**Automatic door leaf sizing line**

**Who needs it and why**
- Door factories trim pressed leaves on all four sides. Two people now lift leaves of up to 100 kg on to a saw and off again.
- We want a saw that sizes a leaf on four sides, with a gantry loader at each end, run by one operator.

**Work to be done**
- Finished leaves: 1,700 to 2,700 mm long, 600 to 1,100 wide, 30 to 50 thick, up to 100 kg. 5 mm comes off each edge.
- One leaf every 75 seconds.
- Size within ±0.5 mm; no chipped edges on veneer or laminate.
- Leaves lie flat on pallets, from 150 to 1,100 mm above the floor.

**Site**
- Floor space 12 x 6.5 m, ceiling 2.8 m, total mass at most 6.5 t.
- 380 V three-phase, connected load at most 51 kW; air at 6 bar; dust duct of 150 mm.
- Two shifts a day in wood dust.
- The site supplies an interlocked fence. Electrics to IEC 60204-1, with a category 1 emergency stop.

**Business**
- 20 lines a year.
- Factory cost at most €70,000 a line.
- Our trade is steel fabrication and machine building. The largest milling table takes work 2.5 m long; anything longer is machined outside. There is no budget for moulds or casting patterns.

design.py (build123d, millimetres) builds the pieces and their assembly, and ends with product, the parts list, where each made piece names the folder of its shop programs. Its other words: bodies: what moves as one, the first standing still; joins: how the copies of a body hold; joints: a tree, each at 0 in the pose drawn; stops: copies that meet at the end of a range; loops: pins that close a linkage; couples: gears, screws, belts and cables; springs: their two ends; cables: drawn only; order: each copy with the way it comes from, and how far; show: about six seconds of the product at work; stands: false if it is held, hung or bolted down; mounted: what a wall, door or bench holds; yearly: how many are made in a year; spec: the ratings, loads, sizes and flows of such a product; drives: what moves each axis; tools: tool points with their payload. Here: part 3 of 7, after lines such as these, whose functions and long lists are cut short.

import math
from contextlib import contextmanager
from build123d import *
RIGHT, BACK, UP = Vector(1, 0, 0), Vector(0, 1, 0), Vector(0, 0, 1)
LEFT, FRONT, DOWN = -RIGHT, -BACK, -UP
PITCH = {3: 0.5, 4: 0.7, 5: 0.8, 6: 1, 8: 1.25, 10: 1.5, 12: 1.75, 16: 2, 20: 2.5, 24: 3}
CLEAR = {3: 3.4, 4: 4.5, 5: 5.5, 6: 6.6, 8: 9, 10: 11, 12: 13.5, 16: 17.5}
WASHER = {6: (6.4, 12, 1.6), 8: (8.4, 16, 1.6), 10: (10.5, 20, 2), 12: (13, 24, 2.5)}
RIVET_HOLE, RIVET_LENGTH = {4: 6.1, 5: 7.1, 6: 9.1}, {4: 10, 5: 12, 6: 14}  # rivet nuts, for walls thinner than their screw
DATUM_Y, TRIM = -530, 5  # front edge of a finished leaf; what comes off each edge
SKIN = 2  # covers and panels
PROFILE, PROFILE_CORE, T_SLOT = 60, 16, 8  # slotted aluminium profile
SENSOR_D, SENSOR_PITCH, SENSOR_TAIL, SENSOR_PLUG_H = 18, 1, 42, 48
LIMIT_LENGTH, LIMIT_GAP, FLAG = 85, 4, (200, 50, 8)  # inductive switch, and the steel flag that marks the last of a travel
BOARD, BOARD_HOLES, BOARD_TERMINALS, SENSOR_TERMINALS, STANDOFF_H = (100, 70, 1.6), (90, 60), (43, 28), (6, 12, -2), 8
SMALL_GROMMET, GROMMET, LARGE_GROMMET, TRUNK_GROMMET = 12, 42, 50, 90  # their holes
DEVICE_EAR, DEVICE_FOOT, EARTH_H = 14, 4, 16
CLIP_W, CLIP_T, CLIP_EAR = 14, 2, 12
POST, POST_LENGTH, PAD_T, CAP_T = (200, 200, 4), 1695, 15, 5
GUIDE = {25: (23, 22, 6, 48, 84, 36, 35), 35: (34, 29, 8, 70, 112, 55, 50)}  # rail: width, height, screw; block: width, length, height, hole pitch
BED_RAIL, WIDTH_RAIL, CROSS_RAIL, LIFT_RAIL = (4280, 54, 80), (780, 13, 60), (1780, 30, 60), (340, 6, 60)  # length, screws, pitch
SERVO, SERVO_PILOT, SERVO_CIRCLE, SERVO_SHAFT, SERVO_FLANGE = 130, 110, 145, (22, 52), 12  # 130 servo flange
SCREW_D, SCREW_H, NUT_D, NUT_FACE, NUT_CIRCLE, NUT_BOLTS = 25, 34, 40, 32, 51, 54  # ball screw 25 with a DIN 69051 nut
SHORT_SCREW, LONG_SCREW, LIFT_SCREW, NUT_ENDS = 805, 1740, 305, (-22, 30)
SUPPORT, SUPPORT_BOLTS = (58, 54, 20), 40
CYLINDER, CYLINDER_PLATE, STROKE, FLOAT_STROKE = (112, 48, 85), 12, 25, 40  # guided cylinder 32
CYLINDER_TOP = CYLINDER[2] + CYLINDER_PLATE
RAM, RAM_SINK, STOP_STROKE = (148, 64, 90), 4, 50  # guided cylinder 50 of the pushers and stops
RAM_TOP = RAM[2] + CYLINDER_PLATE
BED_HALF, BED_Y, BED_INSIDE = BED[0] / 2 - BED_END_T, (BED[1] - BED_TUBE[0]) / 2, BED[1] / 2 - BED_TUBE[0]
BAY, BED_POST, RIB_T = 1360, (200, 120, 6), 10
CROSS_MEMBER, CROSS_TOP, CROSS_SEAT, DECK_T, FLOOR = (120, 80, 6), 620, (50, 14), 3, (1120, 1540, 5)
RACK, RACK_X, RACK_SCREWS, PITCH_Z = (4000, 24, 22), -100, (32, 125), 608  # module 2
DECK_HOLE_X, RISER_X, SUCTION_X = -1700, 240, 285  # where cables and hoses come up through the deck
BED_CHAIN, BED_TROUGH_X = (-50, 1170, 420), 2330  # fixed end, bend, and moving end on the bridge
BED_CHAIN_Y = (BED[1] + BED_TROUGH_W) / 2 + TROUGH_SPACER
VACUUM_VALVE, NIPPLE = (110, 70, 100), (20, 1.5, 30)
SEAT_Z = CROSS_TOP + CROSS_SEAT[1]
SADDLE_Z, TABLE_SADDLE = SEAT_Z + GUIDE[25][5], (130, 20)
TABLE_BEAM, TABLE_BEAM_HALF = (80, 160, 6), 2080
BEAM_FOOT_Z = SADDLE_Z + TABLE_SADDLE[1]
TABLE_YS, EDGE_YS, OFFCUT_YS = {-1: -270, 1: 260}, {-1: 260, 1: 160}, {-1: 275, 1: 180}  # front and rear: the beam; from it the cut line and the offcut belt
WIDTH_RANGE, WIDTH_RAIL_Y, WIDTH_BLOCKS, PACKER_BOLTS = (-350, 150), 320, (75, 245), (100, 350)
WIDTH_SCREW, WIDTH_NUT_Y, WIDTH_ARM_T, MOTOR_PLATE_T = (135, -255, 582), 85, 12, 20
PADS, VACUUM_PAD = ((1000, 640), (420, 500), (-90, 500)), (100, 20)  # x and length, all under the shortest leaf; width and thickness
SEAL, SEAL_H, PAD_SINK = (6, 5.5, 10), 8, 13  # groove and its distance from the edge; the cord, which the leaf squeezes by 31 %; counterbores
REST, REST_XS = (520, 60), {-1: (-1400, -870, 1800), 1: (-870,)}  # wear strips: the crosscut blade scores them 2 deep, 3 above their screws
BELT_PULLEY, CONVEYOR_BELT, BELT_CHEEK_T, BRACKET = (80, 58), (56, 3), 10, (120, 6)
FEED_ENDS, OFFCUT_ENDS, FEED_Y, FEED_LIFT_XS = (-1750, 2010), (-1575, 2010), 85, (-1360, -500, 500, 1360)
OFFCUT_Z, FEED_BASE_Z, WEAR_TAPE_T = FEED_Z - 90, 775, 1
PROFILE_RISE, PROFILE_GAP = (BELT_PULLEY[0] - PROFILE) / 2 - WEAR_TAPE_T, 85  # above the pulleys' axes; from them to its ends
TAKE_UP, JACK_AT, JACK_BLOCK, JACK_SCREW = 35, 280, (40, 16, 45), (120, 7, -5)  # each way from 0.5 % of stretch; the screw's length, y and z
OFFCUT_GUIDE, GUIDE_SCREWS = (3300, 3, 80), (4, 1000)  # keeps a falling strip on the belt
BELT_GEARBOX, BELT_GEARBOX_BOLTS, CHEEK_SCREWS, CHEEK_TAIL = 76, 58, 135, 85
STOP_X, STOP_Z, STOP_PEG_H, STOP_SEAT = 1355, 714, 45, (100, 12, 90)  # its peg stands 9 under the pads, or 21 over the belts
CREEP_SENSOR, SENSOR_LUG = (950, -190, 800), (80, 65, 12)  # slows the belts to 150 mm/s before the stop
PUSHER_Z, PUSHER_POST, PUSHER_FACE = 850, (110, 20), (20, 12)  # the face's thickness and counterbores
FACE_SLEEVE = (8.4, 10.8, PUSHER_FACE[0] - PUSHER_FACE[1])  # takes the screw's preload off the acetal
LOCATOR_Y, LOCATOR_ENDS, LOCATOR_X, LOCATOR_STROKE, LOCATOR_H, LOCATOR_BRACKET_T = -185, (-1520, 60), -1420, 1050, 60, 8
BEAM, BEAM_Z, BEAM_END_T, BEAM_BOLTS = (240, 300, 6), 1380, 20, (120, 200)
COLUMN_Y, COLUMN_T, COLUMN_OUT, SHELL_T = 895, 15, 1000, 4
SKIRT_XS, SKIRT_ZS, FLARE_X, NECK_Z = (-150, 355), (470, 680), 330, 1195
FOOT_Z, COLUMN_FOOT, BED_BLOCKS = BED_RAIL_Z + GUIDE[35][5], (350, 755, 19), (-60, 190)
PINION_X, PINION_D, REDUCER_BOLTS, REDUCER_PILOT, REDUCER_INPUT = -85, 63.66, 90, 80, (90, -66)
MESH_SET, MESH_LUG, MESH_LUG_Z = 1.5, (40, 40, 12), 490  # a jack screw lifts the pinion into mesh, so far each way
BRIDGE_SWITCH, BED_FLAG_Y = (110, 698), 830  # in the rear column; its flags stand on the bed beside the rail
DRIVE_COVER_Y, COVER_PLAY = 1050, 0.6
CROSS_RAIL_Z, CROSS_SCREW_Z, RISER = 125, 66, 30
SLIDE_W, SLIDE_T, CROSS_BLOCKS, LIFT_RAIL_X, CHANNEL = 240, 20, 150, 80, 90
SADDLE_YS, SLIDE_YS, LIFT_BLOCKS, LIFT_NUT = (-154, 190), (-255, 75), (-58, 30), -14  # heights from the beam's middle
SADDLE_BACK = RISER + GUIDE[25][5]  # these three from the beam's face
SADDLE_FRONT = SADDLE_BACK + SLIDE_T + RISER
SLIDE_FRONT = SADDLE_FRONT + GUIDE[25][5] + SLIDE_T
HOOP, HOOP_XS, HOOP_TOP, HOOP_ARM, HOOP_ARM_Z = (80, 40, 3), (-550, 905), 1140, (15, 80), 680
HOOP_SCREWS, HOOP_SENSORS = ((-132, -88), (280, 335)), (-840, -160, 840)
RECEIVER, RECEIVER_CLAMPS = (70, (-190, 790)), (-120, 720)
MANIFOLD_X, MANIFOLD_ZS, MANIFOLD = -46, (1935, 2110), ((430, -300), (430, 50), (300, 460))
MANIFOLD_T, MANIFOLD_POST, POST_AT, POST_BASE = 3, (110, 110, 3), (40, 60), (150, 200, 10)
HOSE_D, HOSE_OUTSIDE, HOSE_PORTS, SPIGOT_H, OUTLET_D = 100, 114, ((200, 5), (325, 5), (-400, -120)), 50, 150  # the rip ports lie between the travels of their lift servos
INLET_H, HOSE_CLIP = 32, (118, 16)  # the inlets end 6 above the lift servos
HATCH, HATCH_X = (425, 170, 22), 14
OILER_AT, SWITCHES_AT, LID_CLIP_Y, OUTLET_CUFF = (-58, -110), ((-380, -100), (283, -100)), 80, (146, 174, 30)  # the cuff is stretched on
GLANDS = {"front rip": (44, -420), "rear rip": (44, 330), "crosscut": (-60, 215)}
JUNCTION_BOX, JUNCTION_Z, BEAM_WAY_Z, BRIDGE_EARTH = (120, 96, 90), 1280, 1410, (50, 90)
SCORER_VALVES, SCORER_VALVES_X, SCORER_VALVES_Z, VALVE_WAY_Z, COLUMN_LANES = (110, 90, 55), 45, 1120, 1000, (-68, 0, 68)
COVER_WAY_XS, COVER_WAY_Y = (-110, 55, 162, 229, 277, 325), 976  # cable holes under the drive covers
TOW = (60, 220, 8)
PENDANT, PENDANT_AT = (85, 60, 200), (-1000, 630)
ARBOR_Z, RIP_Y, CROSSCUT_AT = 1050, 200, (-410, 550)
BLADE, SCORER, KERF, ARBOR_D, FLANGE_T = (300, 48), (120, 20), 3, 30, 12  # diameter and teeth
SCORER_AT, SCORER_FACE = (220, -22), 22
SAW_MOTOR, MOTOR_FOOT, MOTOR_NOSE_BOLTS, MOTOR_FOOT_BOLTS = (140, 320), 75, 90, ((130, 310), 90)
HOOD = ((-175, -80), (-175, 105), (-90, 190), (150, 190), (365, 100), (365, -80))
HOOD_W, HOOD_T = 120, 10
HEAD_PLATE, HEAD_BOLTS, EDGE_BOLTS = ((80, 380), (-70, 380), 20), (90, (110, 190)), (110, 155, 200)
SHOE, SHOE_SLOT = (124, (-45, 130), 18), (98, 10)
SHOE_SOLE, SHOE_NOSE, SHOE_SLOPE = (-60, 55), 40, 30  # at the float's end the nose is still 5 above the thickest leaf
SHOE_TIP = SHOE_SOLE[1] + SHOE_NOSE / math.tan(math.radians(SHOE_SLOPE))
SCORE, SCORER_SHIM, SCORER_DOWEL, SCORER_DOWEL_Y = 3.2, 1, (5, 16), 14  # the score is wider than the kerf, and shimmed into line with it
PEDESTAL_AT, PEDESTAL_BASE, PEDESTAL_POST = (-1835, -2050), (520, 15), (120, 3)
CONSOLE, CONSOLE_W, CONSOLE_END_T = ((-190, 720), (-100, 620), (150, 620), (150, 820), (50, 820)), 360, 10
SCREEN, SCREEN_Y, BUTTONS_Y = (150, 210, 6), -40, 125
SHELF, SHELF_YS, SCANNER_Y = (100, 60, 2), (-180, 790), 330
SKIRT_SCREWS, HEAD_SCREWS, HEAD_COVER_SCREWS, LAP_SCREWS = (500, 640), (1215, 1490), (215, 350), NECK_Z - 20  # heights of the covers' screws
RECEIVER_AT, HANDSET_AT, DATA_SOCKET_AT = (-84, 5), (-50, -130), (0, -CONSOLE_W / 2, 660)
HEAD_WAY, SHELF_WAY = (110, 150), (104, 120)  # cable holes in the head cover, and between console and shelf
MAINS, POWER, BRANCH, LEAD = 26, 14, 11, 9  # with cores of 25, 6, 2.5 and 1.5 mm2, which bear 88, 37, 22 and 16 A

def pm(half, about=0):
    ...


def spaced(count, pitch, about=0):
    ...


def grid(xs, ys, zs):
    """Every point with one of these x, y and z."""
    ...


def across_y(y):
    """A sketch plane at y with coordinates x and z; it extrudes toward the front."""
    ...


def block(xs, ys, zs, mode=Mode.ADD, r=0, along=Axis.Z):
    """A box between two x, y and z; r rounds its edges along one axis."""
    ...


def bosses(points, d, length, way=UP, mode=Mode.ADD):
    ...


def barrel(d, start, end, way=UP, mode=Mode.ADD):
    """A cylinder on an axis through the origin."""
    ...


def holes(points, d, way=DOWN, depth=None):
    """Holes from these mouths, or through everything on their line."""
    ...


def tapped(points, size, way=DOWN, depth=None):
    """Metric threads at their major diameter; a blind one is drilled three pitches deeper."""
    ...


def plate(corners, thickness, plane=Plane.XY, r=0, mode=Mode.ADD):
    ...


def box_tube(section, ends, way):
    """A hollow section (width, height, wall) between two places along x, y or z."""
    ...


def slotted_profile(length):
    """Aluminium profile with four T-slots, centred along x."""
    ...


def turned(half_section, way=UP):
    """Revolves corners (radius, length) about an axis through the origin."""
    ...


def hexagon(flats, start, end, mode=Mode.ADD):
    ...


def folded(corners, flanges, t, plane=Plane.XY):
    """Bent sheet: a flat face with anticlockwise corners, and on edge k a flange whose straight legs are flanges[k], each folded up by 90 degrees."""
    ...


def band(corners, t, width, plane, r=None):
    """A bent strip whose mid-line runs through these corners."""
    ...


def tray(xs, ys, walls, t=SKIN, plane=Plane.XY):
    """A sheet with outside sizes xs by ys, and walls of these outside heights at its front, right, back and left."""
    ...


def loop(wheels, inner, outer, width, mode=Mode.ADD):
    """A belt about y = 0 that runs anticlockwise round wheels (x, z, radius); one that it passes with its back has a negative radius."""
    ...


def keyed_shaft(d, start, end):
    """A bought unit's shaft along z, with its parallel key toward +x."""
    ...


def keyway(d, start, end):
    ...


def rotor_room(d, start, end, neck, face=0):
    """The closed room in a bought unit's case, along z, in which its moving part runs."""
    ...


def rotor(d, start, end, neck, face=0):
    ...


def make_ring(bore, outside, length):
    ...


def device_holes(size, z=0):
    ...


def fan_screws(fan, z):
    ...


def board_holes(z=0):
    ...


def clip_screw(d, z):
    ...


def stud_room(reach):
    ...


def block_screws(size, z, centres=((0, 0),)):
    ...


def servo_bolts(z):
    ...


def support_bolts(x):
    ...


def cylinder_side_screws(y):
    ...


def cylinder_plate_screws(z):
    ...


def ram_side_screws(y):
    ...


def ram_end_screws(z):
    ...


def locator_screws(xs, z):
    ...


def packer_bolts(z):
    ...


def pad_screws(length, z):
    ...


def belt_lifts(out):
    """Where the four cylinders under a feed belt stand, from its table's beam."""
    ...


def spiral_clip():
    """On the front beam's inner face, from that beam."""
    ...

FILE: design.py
def make_table_beam(out):
    """The closed beam is the vacuum duct of its pads; every screw into it is set with thread sealant."""
    top = TABLE_BEAM[1] / 2
    down = DOWN * (BEAM_FOOT_Z + top)
    with BuildPart() as beam:
        box_tube(TABLE_BEAM, pm(TABLE_BEAM_HALF), RIGHT)
        holes([p + RIGHT * x for x, length in PADS for p in pad_screws(length, top)], 6, depth=10)
        holes(grid(tuple(x for x, _ in PADS), 0, top), 9, depth=10)
        holes(grid(SUCTION_X, 0, -top), NIPPLE[0], UP, 10)
        holes([spot(lift, p) + down for lift in belt_lifts(out) for p in cylinder_side_screws(-out * CYLINDER[1] / 2)], 6, FRONT * out, 10)
        holes([p + RIGHT * x for x in REST_XS[out] for p in pad_screws(REST[0], top)], 6, depth=10)
        if out < 0:
            holes([spot(spiral_clip(), clip_screw(POWER, 0)) + down], 4, FRONT, 10)
    return beam.part


def make_hose_nipple():
    with BuildPart() as nipple:
        barrel(NIPPLE[0], -10, 0)
        hexagon(27, 0, 8)
        barrel(22, 8, NIPPLE[2])
        Hole(7)
    return nipple.part


def make_table_beam_cap():
    with BuildPart() as cap:
        block(pm(TABLE_BEAM[0] / 2), pm(TABLE_BEAM[1] / 2), (0, CAP_T), r=2 * TABLE_BEAM[2])
    return cap.part


def make_stop_seat():
    length, thickness, height = STOP_SEAT
    with BuildPart() as seat:
        block(pm(length / 2), (0, thickness), (0, height))
        tapped(ram_side_screws(0), 8, BACK)
    return seat.part


def make_sensor_lug():
    width, length, thickness = SENSOR_LUG
    wall = TABLE_YS[-1] + TABLE_BEAM[0] / 2 - CREEP_SENSOR[1]
    with BuildPart() as lug:
        block(pm(width / 2), (wall, wall + length), (-thickness, 0))
        Hole(SENSOR_D / 2)
    return lug.part


def pusher_y(out):
    """The base of a side cylinder. The front ones end their stroke as the datum; the rear ones follow at half the pressure, have 2 to spare and stay out of the kerf."""
    return EDGE_YS[out] + TRIM - 2 * (out > 0) + STROKE + PUSHER_FACE[0] + RAM_TOP


def bracket_screws(z):
    return [p + BACK * ((TABLE_BEAM[0] + CYLINDER[1]) / 2 - FEED_Y) for p in cylinder_plate_screws(z)]


def make_table_saddle(out):
    with BuildPart() as saddle:
        add(make_pusher_arm(out))
        if out > 0:
            holes(block_screws(25, 0, [(0, y) for y in WIDTH_BLOCKS]), CLEAR[6])
        else:
            holes(grid(0, PACKER_BOLTS, 0), CLEAR[10])
    return saddle.part


def make_pusher_arm(out):
    with BuildPart() as arm:
        block(pm(TABLE_SADDLE[0] / 2), (-48, pusher_y(out) + PUSHER_POST[1] + 8), (0, TABLE_SADDLE[1]), r=8)
        tapped([p + BACK * OFFCUT_YS[out] for p in bracket_screws(0)], 6)
    return arm.part


def make_packer():
    with BuildPart() as packer:
        block(pm(CROSS_SEAT[0] / 2), (TABLE_YS[-1] - 390, TABLE_YS[-1] + 40), (0, GUIDE[25][5]))
        holes(packer_bolts(0), CLEAR[10])
    return packer.part


def make_pusher_post():
    with BuildPart() as post:
        block(pm(PUSHER_POST[0] / 2), (0, PUSHER_POST[1]), (BEAM_FOOT_Z - PUSHER_Z, RAM[1] / 2))
        holes([Vector(p.X, 0, p.Y) for p in ram_end_screws(0)], CLEAR[8], BACK)
        holes([Vector(p.X, PUSHER_POST[1], p.Y) for p in ram_end_screws(0)], 15, FRONT, 8)
    return post.part


def make_pusher_face():
    thickness, sink = PUSHER_FACE
    with BuildPart() as face:
        block(pm(RAM[0] / 2 - 4), pm(RAM[1] / 2), (0, thickness))
        holes(ram_end_screws(0)[::3], FACE_SLEEVE[1] + 0.2)
        holes(ram_end_screws(thickness)[::3], WASHER[8][1] + 1, depth=sink)
    return face.part


def seal_ring(length, z, height, play=0, mode=Mode.ADD):
    groove, _, edge = SEAL
    with BuildSketch(Plane.XY.offset(z), mode=Mode.PRIVATE) as ring:
        for inset, how in ((edge + play, Mode.ADD), (edge + groove - play, Mode.SUBTRACT)):
            RectangleRounded(length - 2 * inset, VACUUM_PAD[0] - 2 * inset, 28 - inset, mode=how)
    extrude(ring.sketch, height, mode=mode)


def pad_holes(length):
    holes(pad_screws(length, 0), CLEAR[6])
    holes(pad_screws(length, VACUUM_PAD[1]), 13, depth=PAD_SINK)


def make_vacuum_pad(length):
    width, thickness = VACUUM_PAD
    with BuildPart() as pad:
        block(pm(length / 2), pm(width / 2), (0, thickness))
        seal_ring(length, thickness, -SEAL[1], mode=Mode.SUBTRACT)
        Hole(4.5)
        pad_holes(length)
    return pad.part


def make_pad_seal(length):
    with BuildPart() as seal:
        seal_ring(length, VACUUM_PAD[1] - SEAL[1], SEAL_H, 0.05)
    return seal.part


def make_rest_strip():
    with BuildPart() as rest:
        block(pm(REST[0] / 2), pm(REST[1] / 2), (0, VACUUM_PAD[1]))
        pad_holes(REST[0])
    return rest.part


def profile_screws(xs, y, z=0):
    return grid(tuple(x for middle in xs for x in pm(25, middle)), y, z)


def make_belt_bracket(height):
    width, t = BRACKET
    with BuildPart() as bracket:
        band([(-40, t / 2), ((PROFILE + t) / 2, t / 2), ((PROFILE + t) / 2, height + PROFILE_RISE + 20)], t, width, Plane.YZ.offset(-width / 2))
        holes(bracket_screws(0), CLEAR[6])
        holes(profile_screws((0,), 0, height + PROFILE_RISE), CLEAR[8], BACK)
    return bracket.part


def jack_block_screws(x, y, z):
    return grid(pm(10, x), y, z)


def make_belt_profile(ends, brackets, guided):
    half, wall = (ends[1] - ends[0]) / 2, PROFILE / 2 - 8
    with BuildPart() as profile:
        slotted_profile(2 * (half - PROFILE_GAP))
        holes(profile_screws([x for reach in (*brackets, half - CHEEK_SCREWS) for x in pm(reach)], wall) + jack_block_screws(half - JACK_AT, wall, 0), 8, FRONT, 18)
        if guided:
            holes(grid(spaced(*GUIDE_SCREWS), -wall, 0), 8, BACK, 18)
    return profile.part


def make_wear_tape():
    with BuildPart() as tape:
        block(pm((FEED_ENDS[1] - FEED_ENDS[0]) / 2 - PROFILE_GAP), pm(PROFILE / 2 - 3), (0, WEAR_TAPE_T))
    return tape.part


def make_offcut_guide():
    length, thickness, height = OFFCUT_GUIDE
    with BuildPart() as guide:
        block(pm(length / 2), (-thickness, 0), (-14, height - 14))
        holes(grid(spaced(*GUIDE_SCREWS), 0, 0), CLEAR[8], BACK)
    return guide.part


def make_jack_block():
    """Its screw pushes the return cheek outward."""
    length, thickness, height = JACK_BLOCK
    with BuildPart() as jack:
        block(pm(length / 2), (0, thickness), pm(height / 2, 3))
        holes(jack_block_screws(0, 0, PROFILE_RISE), CLEAR[8], BACK)
        tapped(grid(0, *JACK_SCREW[1:]), 8, RIGHT)
    return jack.part


def belt_gearbox_bolts(z):
    return grid(pm(BELT_GEARBOX_BOLTS / 2), pm(BELT_GEARBOX_BOLTS / 2), z)


def make_belt_cheek(driven):
    with BuildPart() as cheek:
        block((-40, CHEEK_SCREWS + (50 if driven else CHEEK_TAIL)), pm(BELT_CHEEK_T / 2), pm(39), r=10, along=Axis.Y)
        if driven:
            holes(profile_screws((CHEEK_SCREWS,), 0, PROFILE_RISE), CLEAR[8], BACK)
            holes(grid(0, 0, 0), 28, BACK)
            tapped([Vector(p.X, 0, p.Y) for p in belt_gearbox_bolts(0)], 6, BACK)
        else:
            with BuildSketch(Plane.XZ):
                with Locations((CHEEK_SCREWS, PROFILE_RISE)):
                    SlotCenterToCenter(50 + 2 * TAKE_UP, CLEAR[8])  # tensions the belt
            extrude(amount=BELT_CHEEK_T, both=True, mode=Mode.SUBTRACT)
            tapped(grid(0, 0, 0), 16, BACK)
    return cheek.part


def make_belt_motor():
    half = BELT_GEARBOX / 2
    with BuildPart() as motor:
        block(pm(half), pm(half), (-BELT_GEARBOX, 0), r=5)
        block((half, 215), pm(half), (-BELT_GEARBOX - 14, -14), r=10, along=Axis.X)
        bosses(grid(215, 0, -half - 14), 66, 30, RIGHT)
        rotor_room(40, -60, -15, 25)
        holes(belt_gearbox_bolts(0), CLEAR[6])
        holes(belt_gearbox_bolts(-BELT_GEARBOX), 11, UP, 6)
    return motor.part


def make_belt_motor_shaft():
    with BuildPart() as shaft:
        rotor(40, -60, -15, 25, BELT_CHEEK_T + 1)
        keyed_shaft(20, BELT_CHEEK_T + 1, 62)
    return shaft.part


def make_belt_pulley():
    r, width = BELT_PULLEY[0] / 2, BELT_PULLEY[1]
    with BuildPart() as pulley:
        turned([(10.5, 0), (r - 1, 0), (r, 8), (r, width - 8), (r - 1, width), (10, width), (10, 0.5)])
        keyway(20, 0, width)
        holes(grid(-r, 0, width / 2), 8, RIGHT, r)
    return pulley.part


def make_return_roller():
    r, width = BELT_PULLEY[0] / 2, BELT_PULLEY[1]
    with BuildPart() as roller:
        turned([(0, 1), (r - 1, 1), (r, 9), (r, width - 7), (r - 1, width + 1), (0, width + 1)])  # crowned, so that the belt centres itself
        barrel(40, 1, 7, mode=Mode.SUBTRACT)
        stud_room(50)
    return roller.part


def make_conveyor_belt(ends):
    with BuildPart() as belt:
        loop([(x, 0, BELT_PULLEY[0] / 2) for x in pm((ends[1] - ends[0]) / 2)], 0, CONVEYOR_BELT[1], CONVEYOR_BELT[0])
    return belt.part

def make_locator():
    room = (LOCATOR_X - 60, LOCATOR_X + 60 + LOCATOR_STROKE)
    with BuildPart() as module:
        block(LOCATOR_ENDS, pm(30, LOCATOR_Y), (0, 45))
        block((LOCATOR_ENDS[0] - 140, LOCATOR_ENDS[0]), pm(30, LOCATOR_Y), pm(30, 22), r=8, along=Axis.X)
        block(room, pm(12.05, LOCATOR_Y), pm(12.05, 22), Mode.SUBTRACT)
        block(room, pm(5, LOCATOR_Y), (22, 45), Mode.SUBTRACT)
        holes(locator_screws((-BAY, 0), 0), CLEAR[6])
        holes(locator_screws((-BAY, 0), 45), 11, depth=7)
    return module.part


def locator_bracket_screws(z):
    return grid(pm(72), 12, z)


def make_locator_slider():
    with BuildPart() as slider:
        block(pm(60), pm(12), pm(12, 22))
        block(pm(50), pm(4), (22, 50))
        block(pm(85), pm(30), (46, LOCATOR_H))
        holes(locator_bracket_screws(0), 6)
        holes([p - Vector(LOCATOR_X, LOCATOR_Y) for p in locator_screws(-BAY, 0)], 11)  # a key reaches the fixing screws here
    return slider.part


def make_locator_bracket():
    t = LOCATOR_BRACKET_T
    y, base = -(RAM[1] + t) / 2, STOP_Z - SEAT_Z - LOCATOR_H
    with BuildPart() as bracket:
        band([(y, base + 82), (y, t / 2), (32, t / 2)], t, 170, Plane.YZ.offset(-85))
        holes(locator_bracket_screws(0), CLEAR[6])
        tapped([p + UP * base for p in ram_side_screws(0)], 8, BACK)
    return bracket.part


# ---- Bridge

def beam_bolts(y):
    return grid(pm(BEAM_BOLTS[0] / 2), y, pm(BEAM_BOLTS[1] / 2, BEAM_Z))


def reducer_place(out):
    return at((PINION_X, out * (COLUMN_Y + COLUMN_T), PITCH_Z - PINION_D / 2 - 0.1), FRONT * out)


def reducer_bolts(z):
    return grid(pm(REDUCER_BOLTS / 2), pm(REDUCER_BOLTS / 2), z)


def cross_screw_place(side, level):
    return at((side * (BEAM[0] / 2 + SCREW_H), COLUMN_Y + COLUMN_T, BEAM_Z + level * CROSS_SCREW_Z), BACK, RIGHT * side)


def junction_place():
    return at((0, COLUMN_Y + COLUMN_T, JUNCTION_Z), BACK, DOWN)


def scorer_valve_place():
    return at((SCORER_VALVES_X, COLUMN_Y, SCORER_VALVES_Z), FRONT, DOWN)


def cover_screws(x, out, zs):
    return grid(x, out * (COLUMN_Y + COLUMN_T / 2), zs)


def lap_screws(y):
    return grid(spaced(3, 85), y, LAP_SCREWS)


def make_column_plate(out):
    """The rear plate is wider at the top, where it carries the three cross servos."""
    (x0, x1), (z0, z1), half, top = SKIRT_XS, SKIRT_ZS, BEAM[0] / 2, BEAM_Z + BEAM[1] / 2
    wide = half + SCREW_H + SERVO / 2 + 3
    head = [(half, NECK_Z), (wide, NECK_Z + 45), (wide, top), (-wide, top), (-wide, BEAM_Z - 10), (-half, BEAM_Z - 55)] if out > 0 else [(half, NECK_Z), (half, top), (-half, top)]
    y = out * COLUMN_Y
    with BuildPart() as column:
        plate([(x0, z0), (x1, z0), (x1, z1), (FLARE_X, z1), *head, (-half, z1), (x0, z1)], COLUMN_T, across_y(max(y, y + out * COLUMN_T)))
        holes(beam_bolts(y), CLEAR[12], BACK)
        holes(grid(0, y, BEAM_WAY_Z), TRUNK_GROMMET, BACK)
        holes([reducer_place(out).position], REDUCER_PILOT + 2 * MESH_SET, BACK)
        holes([spot(reducer_place(out), p) for p in reducer_bolts(0)], 8 + 2 * MESH_SET, BACK)
        holes(grid(HOOP_SCREWS[0] + HOOP_SCREWS[1], y, HOOP_ARM_Z - 20), CLEAR[10], BACK)
        for x, way in ((x0, RIGHT), (x1, LEFT)):
            tapped(cover_screws(x, out, SKIRT_SCREWS), 5, way, 10)
        if out > 0:
            tapped([spot(junction_place(), p) for p in device_holes(JUNCTION_BOX) + grid(*BRIDGE_EARTH, 0)], 5, BACK)
            tapped([spot(scorer_valve_place(), p) for p in device_holes(SCORER_VALVES)], 5, BACK)
            holes(grid(SCORER_VALVES_X, y, VALVE_WAY_Z), GROMMET, BACK)
            holes(grid(BRIDGE_SWITCH[0], y, BRIDGE_SWITCH[1]), SENSOR_D, BACK)
            for place in (cross_screw_place(*where) for where in ((1, -1), (1, 1), (-1, 1))):
                holes([place.position], 38, BACK)
                tapped([spot(place, p) for p in servo_bolts(0)], 8, BACK)
        else:
            for side in (-1, 1):
                tapped(cover_screws(side * half, out, HEAD_SCREWS), 5, LEFT * side, 10)
    return column.part


def make_column_shell(out):
    half, leg = BEAM[0] / 2 - 6 - 2 * SHELL_T, [COLUMN_OUT - COLUMN_Y - COLUMN_T - 2 * SHELL_T]
    low, high = SKIRT_ZS[1] + 2, NECK_Z - 4
    with BuildPart() as shell:
        folded([(-half, low), (FLARE_X - 18, low), (half, high), (-half, high)], {1: leg, 3: leg}, SHELL_T, across_y(COLUMN_OUT))
        if out < 0:
            tapped(lap_screws(COLUMN_OUT), 5, BACK)
            mirror(about=Plane.XZ, mode=Mode.REPLACE)
    return shell.part


def bed_block_screws(y, z):
    return block_screws(35, z, [(x, y) for x in BED_BLOCKS])


def make_column_foot():
    """Its underside is milled after welding."""
    length, inner, thickness = COLUMN_FOOT
    with BuildPart() as foot:
        block(pm(length / 2), (inner, COLUMN_Y), (0, thickness))
        holes([p + LEFT * sum(BED_BLOCKS) / 2 for p in bed_block_screws(BED_Y, 0)], CLEAR[8])
    return foot.part


def make_mesh_lug():
    width, length, thickness = MESH_LUG
    with BuildPart() as lug:
        block(pm(width / 2), (0, length), (0, thickness))
        tapped(grid(0, 25, 0), 8)
    return lug.part


def make_tow_arm():
    with BuildPart() as arm:
        block((SKIRT_XS[1] - 60, BED_CHAIN[2] + TOW[0]), (COLUMN_Y - TOW[2], COLUMN_Y), (0, 90))
    return arm.part


def make_tow_plate():
    """The cable chain's moving end is screwed under it."""
    with BuildPart() as tow:
        block((BED_CHAIN[2], BED_CHAIN[2] + TOW[0]), pm(TOW[1] / 2, BED_CHAIN_Y), (-TOW[2], 0))
        tapped(grid(BED_CHAIN[2] + TOW[0] / 2, pm(TOW[1] / 2 - 10, BED_CHAIN_Y), 0), 6)
    return tow.part


def make_column_gusset():
    with BuildPart() as gusset:
        plate([(-130, 0), (-10, 0), (0, 10), (0, 100), (-15, 100), (-130, 15)], 10, Plane.YZ.offset(-5))
    return gusset.part


def make_drive_cover(out):
    lap, depth = SKIN + COVER_PLAY, DRIVE_COVER_Y - COLUMN_Y
    with BuildPart() as cover:
        tray((SKIRT_XS[0] - SKIN, SKIRT_XS[1] + SKIN), (SKIRT_ZS[0] - lap, SKIRT_ZS[1]), (depth, depth, DRIVE_COVER_Y - COLUMN_OUT + 10, depth), plane=across_y(DRIVE_COVER_Y))
        holes(cover_screws(0, 1, SKIRT_SCREWS), CLEAR[5], RIGHT)
        holes(grid(COVER_WAY_XS, COVER_WAY_Y, SKIRT_ZS[0] - lap), GROMMET, UP, 5)
        if out < 0:
            mirror(about=Plane.XZ, mode=Mode.REPLACE)
            holes(pendant_screws(SKIRT_XS[0] + 1), CLEAR[5], LEFT, 5)
    return cover.part


def make_beam_cover():
    depth = COLUMN_OUT + SKIN - COLUMN_Y
    with BuildPart() as cover:
        tray(pm(BEAM[0] / 2 + SKIN), (NECK_Z + 1, BEAM_Z + BEAM[1] / 2 + SKIN + COVER_PLAY), (0, depth, depth, depth), plane=across_y(COLUMN_OUT + SKIN))
        block(pm(BEAM[0] / 2 - 10), (COLUMN_OUT, COLUMN_OUT + SKIN), (LAP_SCREWS - 12, NECK_Z + 10), r=5, along=Axis.Y)  # laps over the column
        holes(cover_screws(0, 1, HEAD_SCREWS), CLEAR[5], RIGHT)
        holes(lap_screws(COLUMN_OUT), CLEAR[5], BACK)
    return cover.part


def pendant_screws(x):
    return grid(x, PENDANT_AT[0], (PENDANT_AT[1] - 80, PENDANT_AT[1] + 20))


def make_pendant():
    (width, depth, height), (y, z) = PENDANT, PENDANT_AT
    with BuildPart() as pendant:
        block((-width, 0), pm(depth / 2, y), pm(height / 2, z), r=14, along=Axis.Y)
        bosses(grid(-width / 2, y, z + height / 2), 46, 34)
        holes(pendant_screws(0), 5, LEFT, 10)
    return pendant.part


def make_pendant_keys():
    (width, depth, _), (y, z) = PENDANT, PENDANT_AT
    with BuildPart() as keys:
        block(pm(24, -width / 2), (y - depth / 2 - 2, y - depth / 2), pm(60, z - 10), r=10, along=Axis.Y)
        bosses(grid(-width / 2, y - depth / 2, pm(30, z - 10)), 34, 10, FRONT)
    return keys.part


def reducer_input():
    """The servo's flange on the reducer."""
    return Plane((REDUCER_INPUT[0], 0, REDUCER_INPUT[1]), x_dir=BACK, z_dir=LEFT).location


def make_reducer():
    x, z = REDUCER_INPUT
    with BuildPart() as reducer:
        block((-60, x), pm(SERVO / 2), (2 * z, 0), r=6, along=Axis.X)
        barrel(REDUCER_PILOT, 0, 10)
        rotor_room(48, -100, -30, 30, 10)
        holes(grid(x, 0, z), SERVO_PILOT, LEFT, 6)
        holes(grid(x, 0, z), 30, LEFT, x)
        holes(grid(x - 9.95, 0, z), 50.1, LEFT, x - 34.1)
        holes(reducer_bolts(0), 8, depth=16)
        holes([spot(reducer_input(), p) for p in servo_bolts(0)], 8, LEFT, 16)
    return reducer.part


def make_reducer_input():
    with BuildPart() as hub:
        barrel(50, 10, REDUCER_INPUT[0] - 24.2)
        barrel(SERVO_SHAFT[0], 10, SERVO_SHAFT[1] + 2, mode=Mode.SUBTRACT)
        block(pm(0.75), (0, 25), (10, 40), Mode.SUBTRACT)
    return hub.part


def make_reducer_output():
    with BuildPart() as shaft:
        rotor(48, -100, -30, 30, 11)
        keyed_shaft(25, 11, 49)
    return shaft.part


def make_pinion():
    with BuildPart() as pinion:
        barrel(48, 11, 25)
        barrel(PINION_D, 25, 49)
        Hole(12.5)
        keyway(25, 11, 49)
        holes(grid(-24, 0, 20), 8, RIGHT, 14)
    return pinion.part


def post_bolts(z):
    return grid(pm(50, POST_AT[0]), pm(82, POST_AT[1]), z)


def oiler_screws(z):
    return grid(OILER_AT[0], pm(58, OILER_AT[1]), z)


def cross_screws():
    """Each head's side of the beam, the level of its ball screw, and the screw."""
    return {"front rip": (1, -1, "Long screw", LONG_SCREW), "rear rip": (1, 1, "Short screw", SHORT_SCREW), "crosscut": (-1, 1, "Long screw", LONG_SCREW)}


def make_bridge_beam():
    top = BEAM[1] / 2
    with BuildPart() as beam:
        box_tube(BEAM, pm(COLUMN_Y - BEAM_END_T), BACK)
        holes(post_bolts(top), 6, depth=10)
        holes(oiler_screws(top), 6, depth=10)
        holes([Vector(*p, top) for p in GLANDS.values()], 32, depth=10)
        for side, level, _, length in cross_screws().values():
            tail = cross_screw_place(side, level) * Pos(0, 0, -length - SUPPORT[2])
            holes([spot(tail, p) + DOWN * BEAM_Z for p in support_bolts(-SCREW_H)], 6, LEFT * side, 10)
    return beam.part


def make_beam_end():
    with BuildPart() as end:
        block(pm(BEAM[0] / 2), pm(BEAM_END_T / 2), pm(BEAM[1] / 2, BEAM_Z), r=2 * BEAM[2], along=Axis.Y)
        tapped(beam_bolts(0), 12, BACK)
        holes(grid(0, 0, BEAM_Z), 140, BACK)
    return end.part


def make_saddle():
    """Runs along the beam; x along it, y up, z away from it."""
    thickness = SLIDE_T + RISER
    with BuildPart() as saddle:
        block(pm(SLIDE_W / 2), SADDLE_YS, (0, thickness))
        block(pm(CHANNEL / 2), SADDLE_YS, (SLIDE_T, thickness), Mode.SUBTRACT)
        holes(cross_block_screws(0), CLEAR[6])
        holes(cross_block_screws(thickness), 11, depth=9)
        holes(cross_nut_bolts(-1, 0) + cross_nut_bolts(1, 0), CLEAR[8])
        holes(cross_nut_bolts(-1, SLIDE_T) + cross_nut_bolts(1, SLIDE_T), 15, depth=8)
        tapped(grid(pm(LIFT_RAIL_X), spaced(*LIFT_RAIL[1:], sum(SADDLE_YS) / 2), thickness), 6, depth=15)
        tapped(top_plate_bolts(SADDLE_YS[1], thickness / 2), 8, FRONT, 18)
    return saddle.part


def cross_block_screws(z):
    return block_screws(25, z, [(x, y) for x in pm(CROSS_BLOCKS / 2) for y in pm(CROSS_RAIL_Z)])


def cross_nut_bolts(level, z):
    return grid(0, pm(NUT_BOLTS / 2, level * CROSS_SCREW_Z), z)


def top_plate_bolts(y, z):
    return grid((*pm(78), *pm(105)), y, z)


def lift_screw_place():
    return at((0, SADDLE_YS[1] + MOTOR_PLATE_T, SADDLE_BACK + SLIDE_T + SCREW_H), BACK, UP)


def lift_sockets(side):
    """The way that a lift servo's sockets look: outward, or along the beam where the servo passes its dust hose."""
    return RIGHT if side > 0 else BACK


def make_top_plate():
    place = lift_screw_place()
    with BuildPart() as top:
        block(pm(SLIDE_W / 2), (SADDLE_YS[1], SADDLE_YS[1] + MOTOR_PLATE_T), pm(SERVO / 2, place.position.Z), r=8, along=Axis.Y)
        holes([place.position], 38, BACK)
        tapped([spot(place, p) for p in servo_bolts(0)], 8, BACK)
        holes(top_plate_bolts(0, (SADDLE_BACK + SADDLE_FRONT) / 2), CLEAR[8], BACK)
    return top.part


def lift_block_screws(z):
    return block_screws(25, z, [(x, y) for x in pm(LIFT_RAIL_X) for y in LIFT_BLOCKS])


def lift_nut_bolts(z):
    return grid(pm(NUT_BOLTS / 2), LIFT_NUT, z)


def make_slide():
    above_arbor = lambda heights: tuple(ARBOR_Z - BEAM_Z + z for z in heights)
    with BuildPart() as slide:
        block(pm(SLIDE_W / 2), SLIDE_YS, (0, SLIDE_T))
        holes(lift_block_screws(0), CLEAR[6])
        holes(lift_block_screws(SLIDE_T), 11, depth=9)
        holes(lift_nut_bolts(0), CLEAR[8])
        holes(lift_nut_bolts(SLIDE_T), 15, depth=9)
        tapped(grid(pm(HEAD_BOLTS[0] / 2), above_arbor(HEAD_BOLTS[1]), 0), 10)
        tapped(grid(-SLIDE_W / 2, above_arbor(EDGE_BOLTS), SLIDE_T / 2), 10, RIGHT, 23)
    return slide.part


# ---- Saw head

def motor_foot_bolts(x, hand=1):
    return grid(x, tuple(hand * y for y in MOTOR_FOOT_BOLTS[0]), pm(MOTOR_FOOT_BOLTS[1] / 2))


def head_bolts(x, hand=1):
    return grid(x, pm(HEAD_BOLTS[0] / 2, hand * RIP_Y), HEAD_BOLTS[1])


def edge_bolts(x):
    return grid(x, -CROSSCUT_AT[0] - BEAM[0] / 2 - SLIDE_FRONT + SLIDE_T / 2, EDGE_BOLTS)


def make_rip_head_plate():
    ys, zs, thickness = HEAD_PLATE
    with BuildPart() as head:
        block(pm(thickness / 2), ys, zs, r=6, along=Axis.X)
        holes(motor_foot_bolts(0) + head_bolts(0), CLEAR[10], RIGHT)
        for y, way in zip(ys, (BACK, FRONT)):
            tapped(grid(0, y, HEAD_COVER_SCREWS), 5, way, 10)
    return head.part


def make_head_cover():
    (y0, y1), (_, top), thickness = HEAD_PLATE
    depth = 2 * MOTOR_FOOT + thickness
    with BuildPart() as cover:
        tray(pm((y1 - y0) / 2 + SKIN), (MOTOR_FOOT, top + SKIN + COVER_PLAY), (0, depth, depth - 60, depth), plane=Plane((MOTOR_FOOT, 0, 0), x_dir=FRONT, z_dir=LEFT))
        holes(grid(-MOTOR_FOOT - thickness / 2, 0, HEAD_COVER_SCREWS), CLEAR[5], BACK)
        holes(grid(MOTOR_FOOT, pm((y0 + y1) / 2 - HEAD_WAY[0]), HEAD_WAY[1]), GROMMET, LEFT, 5)
    return cover.part


def make_crosscut_head_plate():
    thickness = HEAD_PLATE[2]
    with BuildPart() as head:
        plate([(80, -70), (340, -70), (340, 70), (170, 70), (170, 230), (115, 230), (80, 70)], thickness, Plane.YZ.offset(-thickness / 2), r=10)
        holes(motor_foot_bolts(0) + edge_bolts(0), CLEAR[10], RIGHT)
    return head.part


def nose_bolts(z):
    return grid(pm(MOTOR_NOSE_BOLTS / 2), pm(MOTOR_NOSE_BOLTS / 2), z)


def saw_motor_feet():
    return [Vector(-MOTOR_FOOT, p.Z, HOOD_W / 2 - p.Y) for p in motor_foot_bolts(0)]


def make_saw_motor():
    side, length = SAW_MOTOR
    with BuildPart() as motor:
        block(pm(side / 2), pm(side / 2), (-length, 0), r=18)
        block((-MOTOR_FOOT, 0), pm(58), (40 - length, -40))
        block((0, side / 2 + 45), pm(48), (-230, -120), r=8, along=Axis.X)
        with Locations(*grid(spaced(7, 14), 0, -length)):  # fan grille
            Box(7, 90, 8, mode=Mode.SUBTRACT)
        rotor_room(70, -260, -30, 45)
        holes(nose_bolts(0), 8, depth=16)
        holes(saw_motor_feet(), 10, RIGHT, 18)
    return motor.part


def make_arbor(d, length, blade_at, stack):
    """Its key drives both flanges and the blade; stack is from its shoulder to the blade's middle."""
    with BuildPart() as arbor:
        rotor(d, -length, -30, 45, blade_at - stack)
        keyed_shaft(ARBOR_D, blade_at - stack, blade_at + 12)
        barrel(24, 0, blade_at + 34)
    return arbor.part


def make_scorer_shim():
    with BuildPart() as shim:
        add(make_ring(ARBOR_D, 45, SCORER_SHIM))
        keyway(ARBOR_D, 0, SCORER_SHIM)
    return shim.part


def scorer_feet(y):
    return [Vector(p.X, y, SCORER_FACE - (HOOD_W + CYLINDER[1]) / 2) for p in cylinder_plate_screws(0)]


def scorer_dowels(y):
    return [p + UP * SCORER_DOWEL_Y for p in scorer_feet(y)]


def shoe_screws(z):
    return grid(pm(22), 105, z)


def make_scoring_motor():
    with BuildPart() as motor:
        block(pm(40), pm(40), (-225, 0), r=8)
        block(pm(56), (40, 48), pm(22, scorer_feet(0)[0].Z))
        barrel(66, -245, -225)
        rotor_room(52, -190, -30, 45)
        holes(scorer_feet(0), CLEAR[6], BACK)
        holes(scorer_dowels(0), SCORER_DOWEL[0], BACK)
        holes([Vector(p.X, -40, SCORER_FACE - p.Y) for p in shoe_screws(0)], 6, BACK, 12)
    return motor.part


def make_scorer_shoe(hand):
    """Climbs on to the leaf with its nose, rides on it and leaves 2 of the scorer standing out."""
    length, ys, thickness = SHOE
    tail, toe = SHOE_SOLE
    outline = ((tail, 0), (toe, 0), (SHOE_TIP, SHOE_NOSE), (length / 2, SHOE_NOSE), (length / 2, thickness), (tail, thickness))
    with BuildPart() as shoe:
        plate([(hand * x, z) for x, z in outline[::hand]], ys[1] - ys[0], across_y(ys[1]))
        with BuildSketch():
            SlotOverall(*SHOE_SLOT)
        extrude(amount=thickness, mode=Mode.SUBTRACT)
        holes(shoe_screws(0), CLEAR[6])
        holes(shoe_screws(0), 11, UP, 8)
        holes([Vector(p.X, SCORER_FACE - p.Z) for p in scorer_feet(0)], 13)  # screw and key reach the motor's foot here
    return shoe.part


def make_blade(d, teeth, width):
    corner = lambda r, k: (RIGHT * r).rotate(Axis.Z, 360 * k / teeth)
    with BuildPart() as blade:
        plate([point for k in range(teeth) for point in (corner(d / 2, k), corner(d / 2 - 8, k - 0.1))], width, Plane.XY.offset(-width / 2))
        Hole(ARBOR_D / 2)
        keyway(ARBOR_D, *pm(width))
    return blade.part


def make_blade_flange(d):
    """Relieved, so that it grips the blade at its rim."""
    r, bore = d / 2, ARBOR_D / 2
    with BuildPart() as flange:
        turned([(bore, 1), (r - 10, 1), (r - 9, 0), (r, 0), (r, 7), (25, FLANGE_T), (bore + 0.5, FLANGE_T), (bore, FLANGE_T - 0.5)])
        keyway(ARBOR_D, 0, FLANGE_T)
    return flange.part


def make_arbor_nut():
    with BuildPart() as nut:
        hexagon(36, 0, 16)
        Hole(12)
    return nut.part


def hood_screws(y, out=0):
    """The three screws round a hood's side: place on the side's edge (or out from it) and direction."""
    return [(Vector(x, y, z) + way * (out - SKIN / 2), way) for x, z, way in ((HOOD[0][0], 0, LEFT), (30, HOOD[2][1], UP), (HOOD[-1][0], 0, RIGHT))]


def spigot_plane():
    (x0, z0), (x1, z1) = HOOD[3:5]
    return Plane(((x0 + x1) / 2, 0, (z0 + z1) / 2), z_dir=(z0 - z1, 0, x1 - x0)).offset(SKIN / 2)


def make_hood_band():
    with BuildPart() as hood:
        band(HOOD, SKIN, HOOD_W, across_y(HOOD_W / 2))
        holes([spigot_plane().origin], HOSE_D - 2 * SKIN, -spigot_plane().z_dir, 5)
        for y in pm((HOOD_W - HOOD_T) / 2):
            for point, way in hood_screws(y, SKIN):
                holes([point], CLEAR[5], -way, 5)
    return hood.part


def scorer_cylinder(hand=1):
    x, z = SCORER_AT
    return at((x, hand * (HOOD_W + CYLINDER[1]) / 2, z + 48 + CYLINDER_TOP), DOWN)


def make_hood_side(back):
    with BuildPart() as side:
        with BuildSketch(Plane.XZ) as outline:
            Polygon(*reversed(HOOD), align=None)
            offset(amount=-SKIN / 2, kind=Kind.INTERSECTION)
            fillet(outline.vertices(), 5)
        extrude(amount=HOOD_T / 2, both=True)
        for point, way in hood_screws(0):
            tapped([point], 5, -way, 10)
        if back:
            holes(grid(0, 0, 0), 60, BACK)
            holes([Vector(p.X, 0, p.Y) for p in nose_bolts(0)], CLEAR[8], BACK)
            block(pm(SHOE[0] / 2 + 3, SCORER_AT[0]), pm(HOOD_T), (HOOD[0][1] - 10, 22), Mode.SUBTRACT, 6, Axis.Y)
            block((SCORER_AT[0], SCORER_AT[0] + SHOE_TIP + 4), pm(HOOD_T), (HOOD[0][1] - 10, HOOD[0][1] + SHOE_NOSE + 4), Mode.SUBTRACT, 6, Axis.Y)
            tapped([spot(scorer_cylinder(), p) for p in cylinder_side_screws(0)], 6, BACK)
        else:
            tapped(brush_screws(0), 5, BACK)
    return side.part


def brush_screws(y):
    return grid(pm(220, (HOOD[0][0] + HOOD[-1][0]) / 2), y, HOOD[0][1] + 18)


def make_brush_skirt():
    with BuildPart() as brush:
        block((HOOD[0][0] + 10, HOOD[-1][0] - 10), pm(3), (HOOD[0][1] - 22, HOOD[0][1] + 28))
        holes(brush_screws(0), CLEAR[5], BACK)
    return brush.part


# ---- Hoops and dust manifold

def make_hoop_arm(k):
    reach = [*pm(HOOP[0] / 2 + 6, HOOP_XS[k]), *(x + edge for x in HOOP_SCREWS[k] for edge in pm(18))]
    with BuildPart() as arm:
        block((min(reach), max(reach)), pm(HOOP_ARM[0] / 2), pm(HOOP_ARM[1] / 2))
        tapped(grid(HOOP_SCREWS[k], 0, -20), 10, BACK)
    return arm.part


def make_hoop_post():
    with BuildPart() as post:
        box_tube(HOOP, (HOOP_ARM_Z - HOOP_ARM[1] / 2, HOOP_TOP - HOOP[1]), UP)
    return post.part


def receiver_screws(ys, z):
    return grid(pm(16), ys, z)


def make_hoop(sensors, clamps):
    with BuildPart() as hoop:
        box_tube(HOOP, pm(COLUMN_Y + HOOP[1] + 5), BACK)
        holes(grid(0, sensors, 0), SENSOR_D)
        if clamps:
            holes(receiver_screws(clamps, HOOP[1] / 2), RIVET_HOLE[6], depth=10)
    return hoop.part


def make_receiver_clamp():
    d, x = RECEIVER[0], RECEIVER_AT[0]
    with BuildPart() as clamp:
        bosses(grid(x, -25, RECEIVER_AT[1]), d + 16, 50, BACK)
        block((x, 30), pm(25), (0, 10))
        holes(grid(x, 0, RECEIVER_AT[1]), d, BACK)
        block((x - d, x), pm(25), pm(1, RECEIVER_AT[1]), Mode.SUBTRACT)
        holes(receiver_screws(0, 0), CLEAR[6])
    return clamp.part


def make_air_receiver():
    with BuildPart() as receiver:
        barrel(RECEIVER[0], *RECEIVER[1], BACK)
        chamfer(receiver.edges().filter_by(GeomType.CIRCLE), 10)
    return receiver.part


def make_post_base():
    with BuildPart() as base:
        block(pm(POST_BASE[0] / 2, POST_AT[0]), pm(POST_BASE[1] / 2, POST_AT[1]), (0, POST_BASE[2]), r=8)
        holes(post_bolts(0), CLEAR[6])
        holes(grid(*POST_AT, 0), 40)
    return base.part


def make_manifold_post():
    with BuildPart() as post:
        box_tube(MANIFOLD_POST, (BEAM_Z + BEAM[1] / 2 + POST_BASE[2], MANIFOLD_ZS[0]), UP)
    return post.part


def make_manifold_plate(lid):
    with BuildPart() as sheet:
        with BuildSketch() as outline:
            Polygon(*[(MANIFOLD_X + side * x, y) for side in (1, -1) for x, y in MANIFOLD[::side]], align=None)
            offset(amount=SKIN / 2, kind=Kind.INTERSECTION)
            fillet(outline.vertices(), 2 * SKIN)
        extrude(amount=MANIFOLD_T)
        if lid:
            tapped([Vector(*p) for p in SWITCHES_AT], 6)
            tapped([clip_screw(POWER, 0) + Vector(MANIFOLD_X, LID_CLIP_Y)], 4)
        else:
            holes([Vector(*p) for p in HOSE_PORTS], HOSE_D - 2 * SKIN)
    return sheet.part


def hatch_screws(y, z):
    return grid(pm(HATCH[0] / 2 + 12, HATCH_X), y, pm(60, z))


def make_manifold_wall(side):
    height, front, rear = MANIFOLD_ZS[1] - MANIFOLD_ZS[0] - 2 * MANIFOLD_T, MANIFOLD[0][1], MANIFOLD[-1][1]
    with BuildPart() as wall:
        band([(MANIFOLD_X + side * x, y) for x, y in ((0, front), *MANIFOLD, (0, rear))], SKIN, height, Plane.XY.offset(-height / 2))
        block(pm(HATCH[0] / 2 - 30, HATCH_X), pm(5, front), pm(55), Mode.SUBTRACT, 10, Axis.Y)  # cleaning window
        holes(grid(MANIFOLD_X, rear + 5, 0), OUTLET_D - 2 * SKIN, FRONT, 10)
        holes(hatch_screws(front - 5, 0), RIVET_HOLE[4], BACK, 10)
    return wall.part


def make_hatch():
    (width, height, depth), y = HATCH, -SKIN / 2
    half = [(width / 2 + 22, y), (width / 2, y), (width / 2, y - depth)]
    with BuildPart() as hatch:
        band([(HATCH_X + side * x, y) for side in (1, -1) for x, y in half[::side]], SKIN, height, Plane.XY.offset(-height / 2))
        holes(hatch_screws(0, 0), CLEAR[4], BACK)
    return hatch.part


def make_hatch_seal():
    """As the hatch squeezes it, by 27 %."""
    with BuildPart() as seal:
        block(pm(HATCH[0] / 2 - 5, HATCH_X), (-HATCH[2], 0), pm(HATCH[1] / 2 - 5))
    return seal.part


def make_hose_clip():
    """Drawn as one with the end of the hose that it squeezes."""
    d, width = HOSE_CLIP
    with BuildPart() as clip:
        add(make_ring(HOSE_D, d, width))
        bosses(grid(-15, -d / 2 - 2, width / 2), 12, 30, RIGHT)
    return clip.part


def make_suction_switch():
    with BuildPart() as switch:
        turned([(0, -8), (3, -8), (3, 0), (24, 0), (24, 10), (20, 12), (20, 90), (26, 92), (26, 120), (0, 120)])
    return switch.part


def make_oil_pump():
    x, y = OILER_AT
    with BuildPart() as pump:
        block(pm(20, x), pm(68, y), (0, 6))
        bosses(grid(x, y, 0), 92, 210)
        holes(oiler_screws(0), CLEAR[6])
    return pump.part


def make_oil_pump_head():
    with BuildPart() as head:
        block(pm(50, OILER_AT[0]), pm(50, OILER_AT[1]), (210, 340), r=14)
    return head.part


def make_conduit_gland():
    with BuildPart() as gland:
        barrel(32, -10, 0)
        hexagon(72, 0, 22)
        barrel(68, 22, 55)
        Hole(13.5)
        barrel(37, 10, 55, mode=Mode.SUBTRACT)
    return gland.part


# ---- Pedestal

def make_pedestal_base():
    with BuildPart() as base:
        barrel(PEDESTAL_BASE[0], 0, PEDESTAL_BASE[1])
        with PolarLocations(PEDESTAL_BASE[0] / 2 - 45, 3, 120):
            Hole(9)
    return base.part


def make_pedestal_post():
    d, wall = PEDESTAL_POST
    with BuildPart() as post:
        barrel(d, PEDESTAL_BASE[1], CONSOLE[1][1] - SKIN / 2)
        holes(grid(0, 0, 0), d - 2 * wall)
        holes(grid(d / 2, 0, 110), 38, LEFT, 20)  # cable
    return post.part


def console_face():
    """The underside of the sloping panel."""
    (x0, z0), (x1, z1) = CONSOLE[0], CONSOLE[-1]
    return Plane(((x0 + x1) / 2, 0, (z0 + z1) / 2), x_dir=(x1 - x0, 0, z1 - z0), z_dir=(z0 - z1, 0, x1 - x0)).offset(SKIN / 2).location


def console_screws(z):
    return grid(pm(80), pm((CONSOLE_W - CONSOLE_END_T) / 2), z)


def make_console_shell():
    floor = CONSOLE[1][1] + 5
    with BuildPart() as shell:
        band(CONSOLE, SKIN, CONSOLE_W - 2 * CONSOLE_END_T, across_y(CONSOLE_W / 2 - CONSOLE_END_T))
        holes(grid(0, 0, floor), 80, depth=10)
        holes(grid(*HANDSET_AT, floor), 22.5, depth=10)
        holes(grid(*SHELF_WAY, CONSOLE[3][1] + 5), 25, depth=10)
    return shell.part


def make_console_end(socket):
    with BuildPart() as end:
        with BuildSketch(Plane.XZ) as outline:
            Polygon(*CONSOLE, align=None)
            offset(amount=SKIN / 2, kind=Kind.INTERSECTION)
            fillet(outline.vertices(), 2 * SKIN)
        extrude(amount=CONSOLE_END_T / 2, both=True)
        tapped([spot(console_face(), p.X, 0, 0) for p in console_screws(0)[::2]], 5, heading(console_face(), DOWN), 10)
        if socket:
            holes(grid(*DATA_SOCKET_AT), 22, BACK)
    return end.part


def screen_screws(z):
    return grid(pm(SCREEN[0] / 2 - 7), pm(SCREEN[1] / 2 - 7, SCREEN_Y), z)


def make_console_panel():
    with BuildPart() as panel:
        block(pm(math.dist(CONSOLE[0], CONSOLE[-1]) / 2 - 1), pm(CONSOLE_W / 2), (0, SKIN), r=4)
        block(pm(SCREEN[0] / 2 - 14), pm(SCREEN[1] / 2 - 14, SCREEN_Y), (0, SKIN), Mode.SUBTRACT, 2)
        holes(console_screws(0), CLEAR[5])
        holes(screen_screws(0), RIVET_HOLE[4])
        holes(grid(pm(45), BUTTONS_Y, 0), 22.5)
    return panel.part


def make_touch_screen():
    width, length, bezel = SCREEN
    with BuildPart() as screen:
        block(pm(width / 2), pm(length / 2, SCREEN_Y), (0, bezel), r=5)
        block(pm(width / 2 - 16), pm(length / 2 - 16, SCREEN_Y), (-35, 0))
        block(pm(width / 2 - 22), pm(length / 2 - 22, SCREEN_Y), (bezel - 1, bezel), Mode.SUBTRACT)
        holes(screen_screws(0), CLEAR[4])
    return screen.part


def make_scanner_shelf():
    with BuildPart() as shelf:
        box_tube(SHELF, SHELF_YS, BACK)
        holes(grid(0, pm(70, SCANNER_Y), SHELF[1] / 2), RIVET_HOLE[4], depth=10)
        holes([Vector(0, SCANNER_Y, SHELF[1] / 2), Vector(0, SHELF_WAY[1], 5 - SHELF[1] / 2)], SMALL_GROMMET, depth=10)
    return shelf.part


def make_scanner():
    with BuildPart() as scanner:
        block(pm(25), pm(80), (0, 6), r=10)
        block(pm(18), pm(25), (6, 70), r=12)
        block((-55, 20), pm(40), (55, 105), r=16, along=Axis.Y)
        holes(grid(0, pm(70), 0), CLEAR[4])
    return scanner.part


def make_handset():
    with BuildPart() as handset:
        barrel(22, -25, 0)
        block(pm(40), pm(25), (0, 140), r=10)
        bosses(grid(0, 25, 95), 60, 16, BACK)
    return handset.part


# ---- Fitting: each call places copies, and notes their body, their joins and their step of assembly

places, bodies, open_steps = {}, {"frame": []}, [[]]
joins, joints, stops, loops, couples, drives, springs, cables, tool_points, mounted = ([] for _ in range(10))
carried_by = ["frame"]


def xyz(vector):
    return [round(v, 4) + 0 for v in vector]


def at(point, z=UP, x=None):
    """A place whose own z and x point these ways."""
    return Plane(point, x_dir=x or (BACK if abs(z.X) > 0.99 else RIGHT), z_dir=z).location


def spot(place, *point):
    return (place * Pos(*point)).position


def heading(place, way):
    return spot(place, way) - place.position


def new_copy(piece, place, body=None):
    places.setdefault(piece, []).append(place)
    name = f"{piece}-{len(places[piece])}"
    bodies.setdefault(body or carried_by[-1], []).append(name)
    return name


def step(names, way, travel):
    open_steps[-1].append({"put": names, "from": xyz(way), "travel": travel} if isinstance(way, Vector) else {"put": names, "path": [xyz(move) for move in way]})


def join(name, **kinds):
    for kind, others in kinds.items():
        joins.extend([name, other, kind] for other in ([others] if isinstance(others, str) else others))


def fit(piece, place, way=UP, travel=300, **kinds):
    """One copy, brought in from one way or along several moves."""
    name = new_copy(piece, place)
    step([name], way, travel)
    join(name, **kinds)
    return name


def fit_unit(parts, way=UP, travel=300):
    """The parts (piece, place, body) of a bought unit, in one step."""
    names = [new_copy(*part) for part in parts]
    step(names, way, travel)
    return names


def wind(piece, place):
    # A toothed belt or chain is led round its wheels and closed by its clamp or link; an endless belt is slipped on slack
    name = new_copy(piece, place)
    open_steps[-1].append({"put": [name], "in_place": "wound"})
    return name


def fasten(piece, place, points, way=UP, room=5):
    """Fasteners at these points of a place, their heads toward way; on all that moves or shakes they are set with thread locker."""
    names = [new_copy(piece, place * at(point, way)) for point in points]
    length = piece.rpartition("x")[2]
    for name in names:
        step([name], heading(place, way), int(length) + room if length.isdigit() else 50)
    return names


@contextmanager
def group(name, way=UP, travel=300):
    """What is fitted within is built aside, and then brought in as one."""
    open_steps.append([])
    yield
    steps = open_steps.pop()
    open_steps[-1].append({"group": name, "steps": steps})
    step(["@" + name], way, travel)


@contextmanager
def riding(body):
    carried_by.append(body)
    yield
    carried_by.pop()


def joint(kind, name, point, axis, span=None, on=None, **more):
    """A joint on the present body; the body that it moves has its name."""
    joints.append({"name": name, "type": kind, "on": on or carried_by[-1], "moves": name, "at": xyz(point), "axis": xyz(axis), **({"range": list(span)} if span else {}), **more})
    return name


def spindle(name, place, span=None):
    """A hinge about the z of a place."""
    return joint("hinge", name, place.position, heading(place, UP), span)


def drive(name, by, rated, peak, speed, **more):
    drives.append({"joint": name, "by": list(by), "rated": rated, "peak": peak, "speed": speed, **more})


def fit_rivet_nuts(wall, d, place, points, way=UP):
    for nut in fasten(f"Rivet nut M{d}", place, points, way):
        join(nut, crimp=wall)


def fit_fan(piece, sizes, place, wall, screw, way=None):
    fit(piece, place, way or heading(place, UP), 60)
    fasten(screw, place, fan_screws(sizes, -wall), DOWN)

def fit_devices(floor, layout):
    for piece, size, x, y in layout:
        fit(piece, floor * Pos(x, y))
        fasten("Screw M5x12", floor * Pos(x, y), device_holes(size, DEVICE_FOOT))


def fit_board(floor):
    fasten("Standoff", floor, board_holes())
    fit("Sensor board", floor * Pos(0, 0, STANDOFF_H))
    fasten("Screw M3x6", floor, board_holes(STANDOFF_H + BOARD[2]))


def fit_levelling_feet(place, points, top):
    """Each is locked by a nut on the top of what it carries."""
    for point in points:
        fit("Nut M16", place * Pos(point + UP * top), BACK if point.Y > 0 else FRONT)
        mounted.append(fit("Levelling foot", place * Pos(point), DOWN, 120))


def fit_grommets(wall, place, points, way, piece="Grommet"):
    for grommet in fasten(piece, place, points, way):
        join(grommet, press=wall)


def fit_button(piece, face):
    fit(piece, face, heading(face, UP), 40)
    fit("Button nut", face * at((0, 0, -SKIN), DOWN), heading(face, DOWN), 30)


def fit_clip(piece, d, place):
    fit(piece, place, heading(place, UP), 40)
    fasten("Button screw M4x10", place, [clip_screw(d, CLIP_T)])


def fit_limit_switch(seat, reach, way=UP):
    """Screwed into a seat from one side until its face is this far below it, and locked."""
    fit("Limit switch", seat * Pos(0, 0, -reach), heading(seat, way), LIMIT_LENGTH)
    fit("Switch nut", seat * at((0, 0, 0), way), heading(seat, way), LIMIT_LENGTH)


def copies(piece, shape):
    return [place * shape for place in places[piece]]


def male(d, length, pitch=None, start=0):
    return [{"male": True, "d": d, "pitch": pitch or PITCH[d], "from": [0, 0, start], "to": [0, 0, start - length]}]


def female(points, d, way, depth, pitch=None):
    return [{"male": False, "d": d, "pitch": pitch or PITCH[d], "from": xyz(point), "to": xyz(point + way * depth)} for point in points]


def made(folder, material, finish, **more):
    return {"folder": folder, "material": material, "finish": finish, **more}


def bought(name, finish, grams, threads=None, **more):
    return {"bought": name, "finish": finish, "grams": grams, **({"threads": threads} if threads else {}), **more}
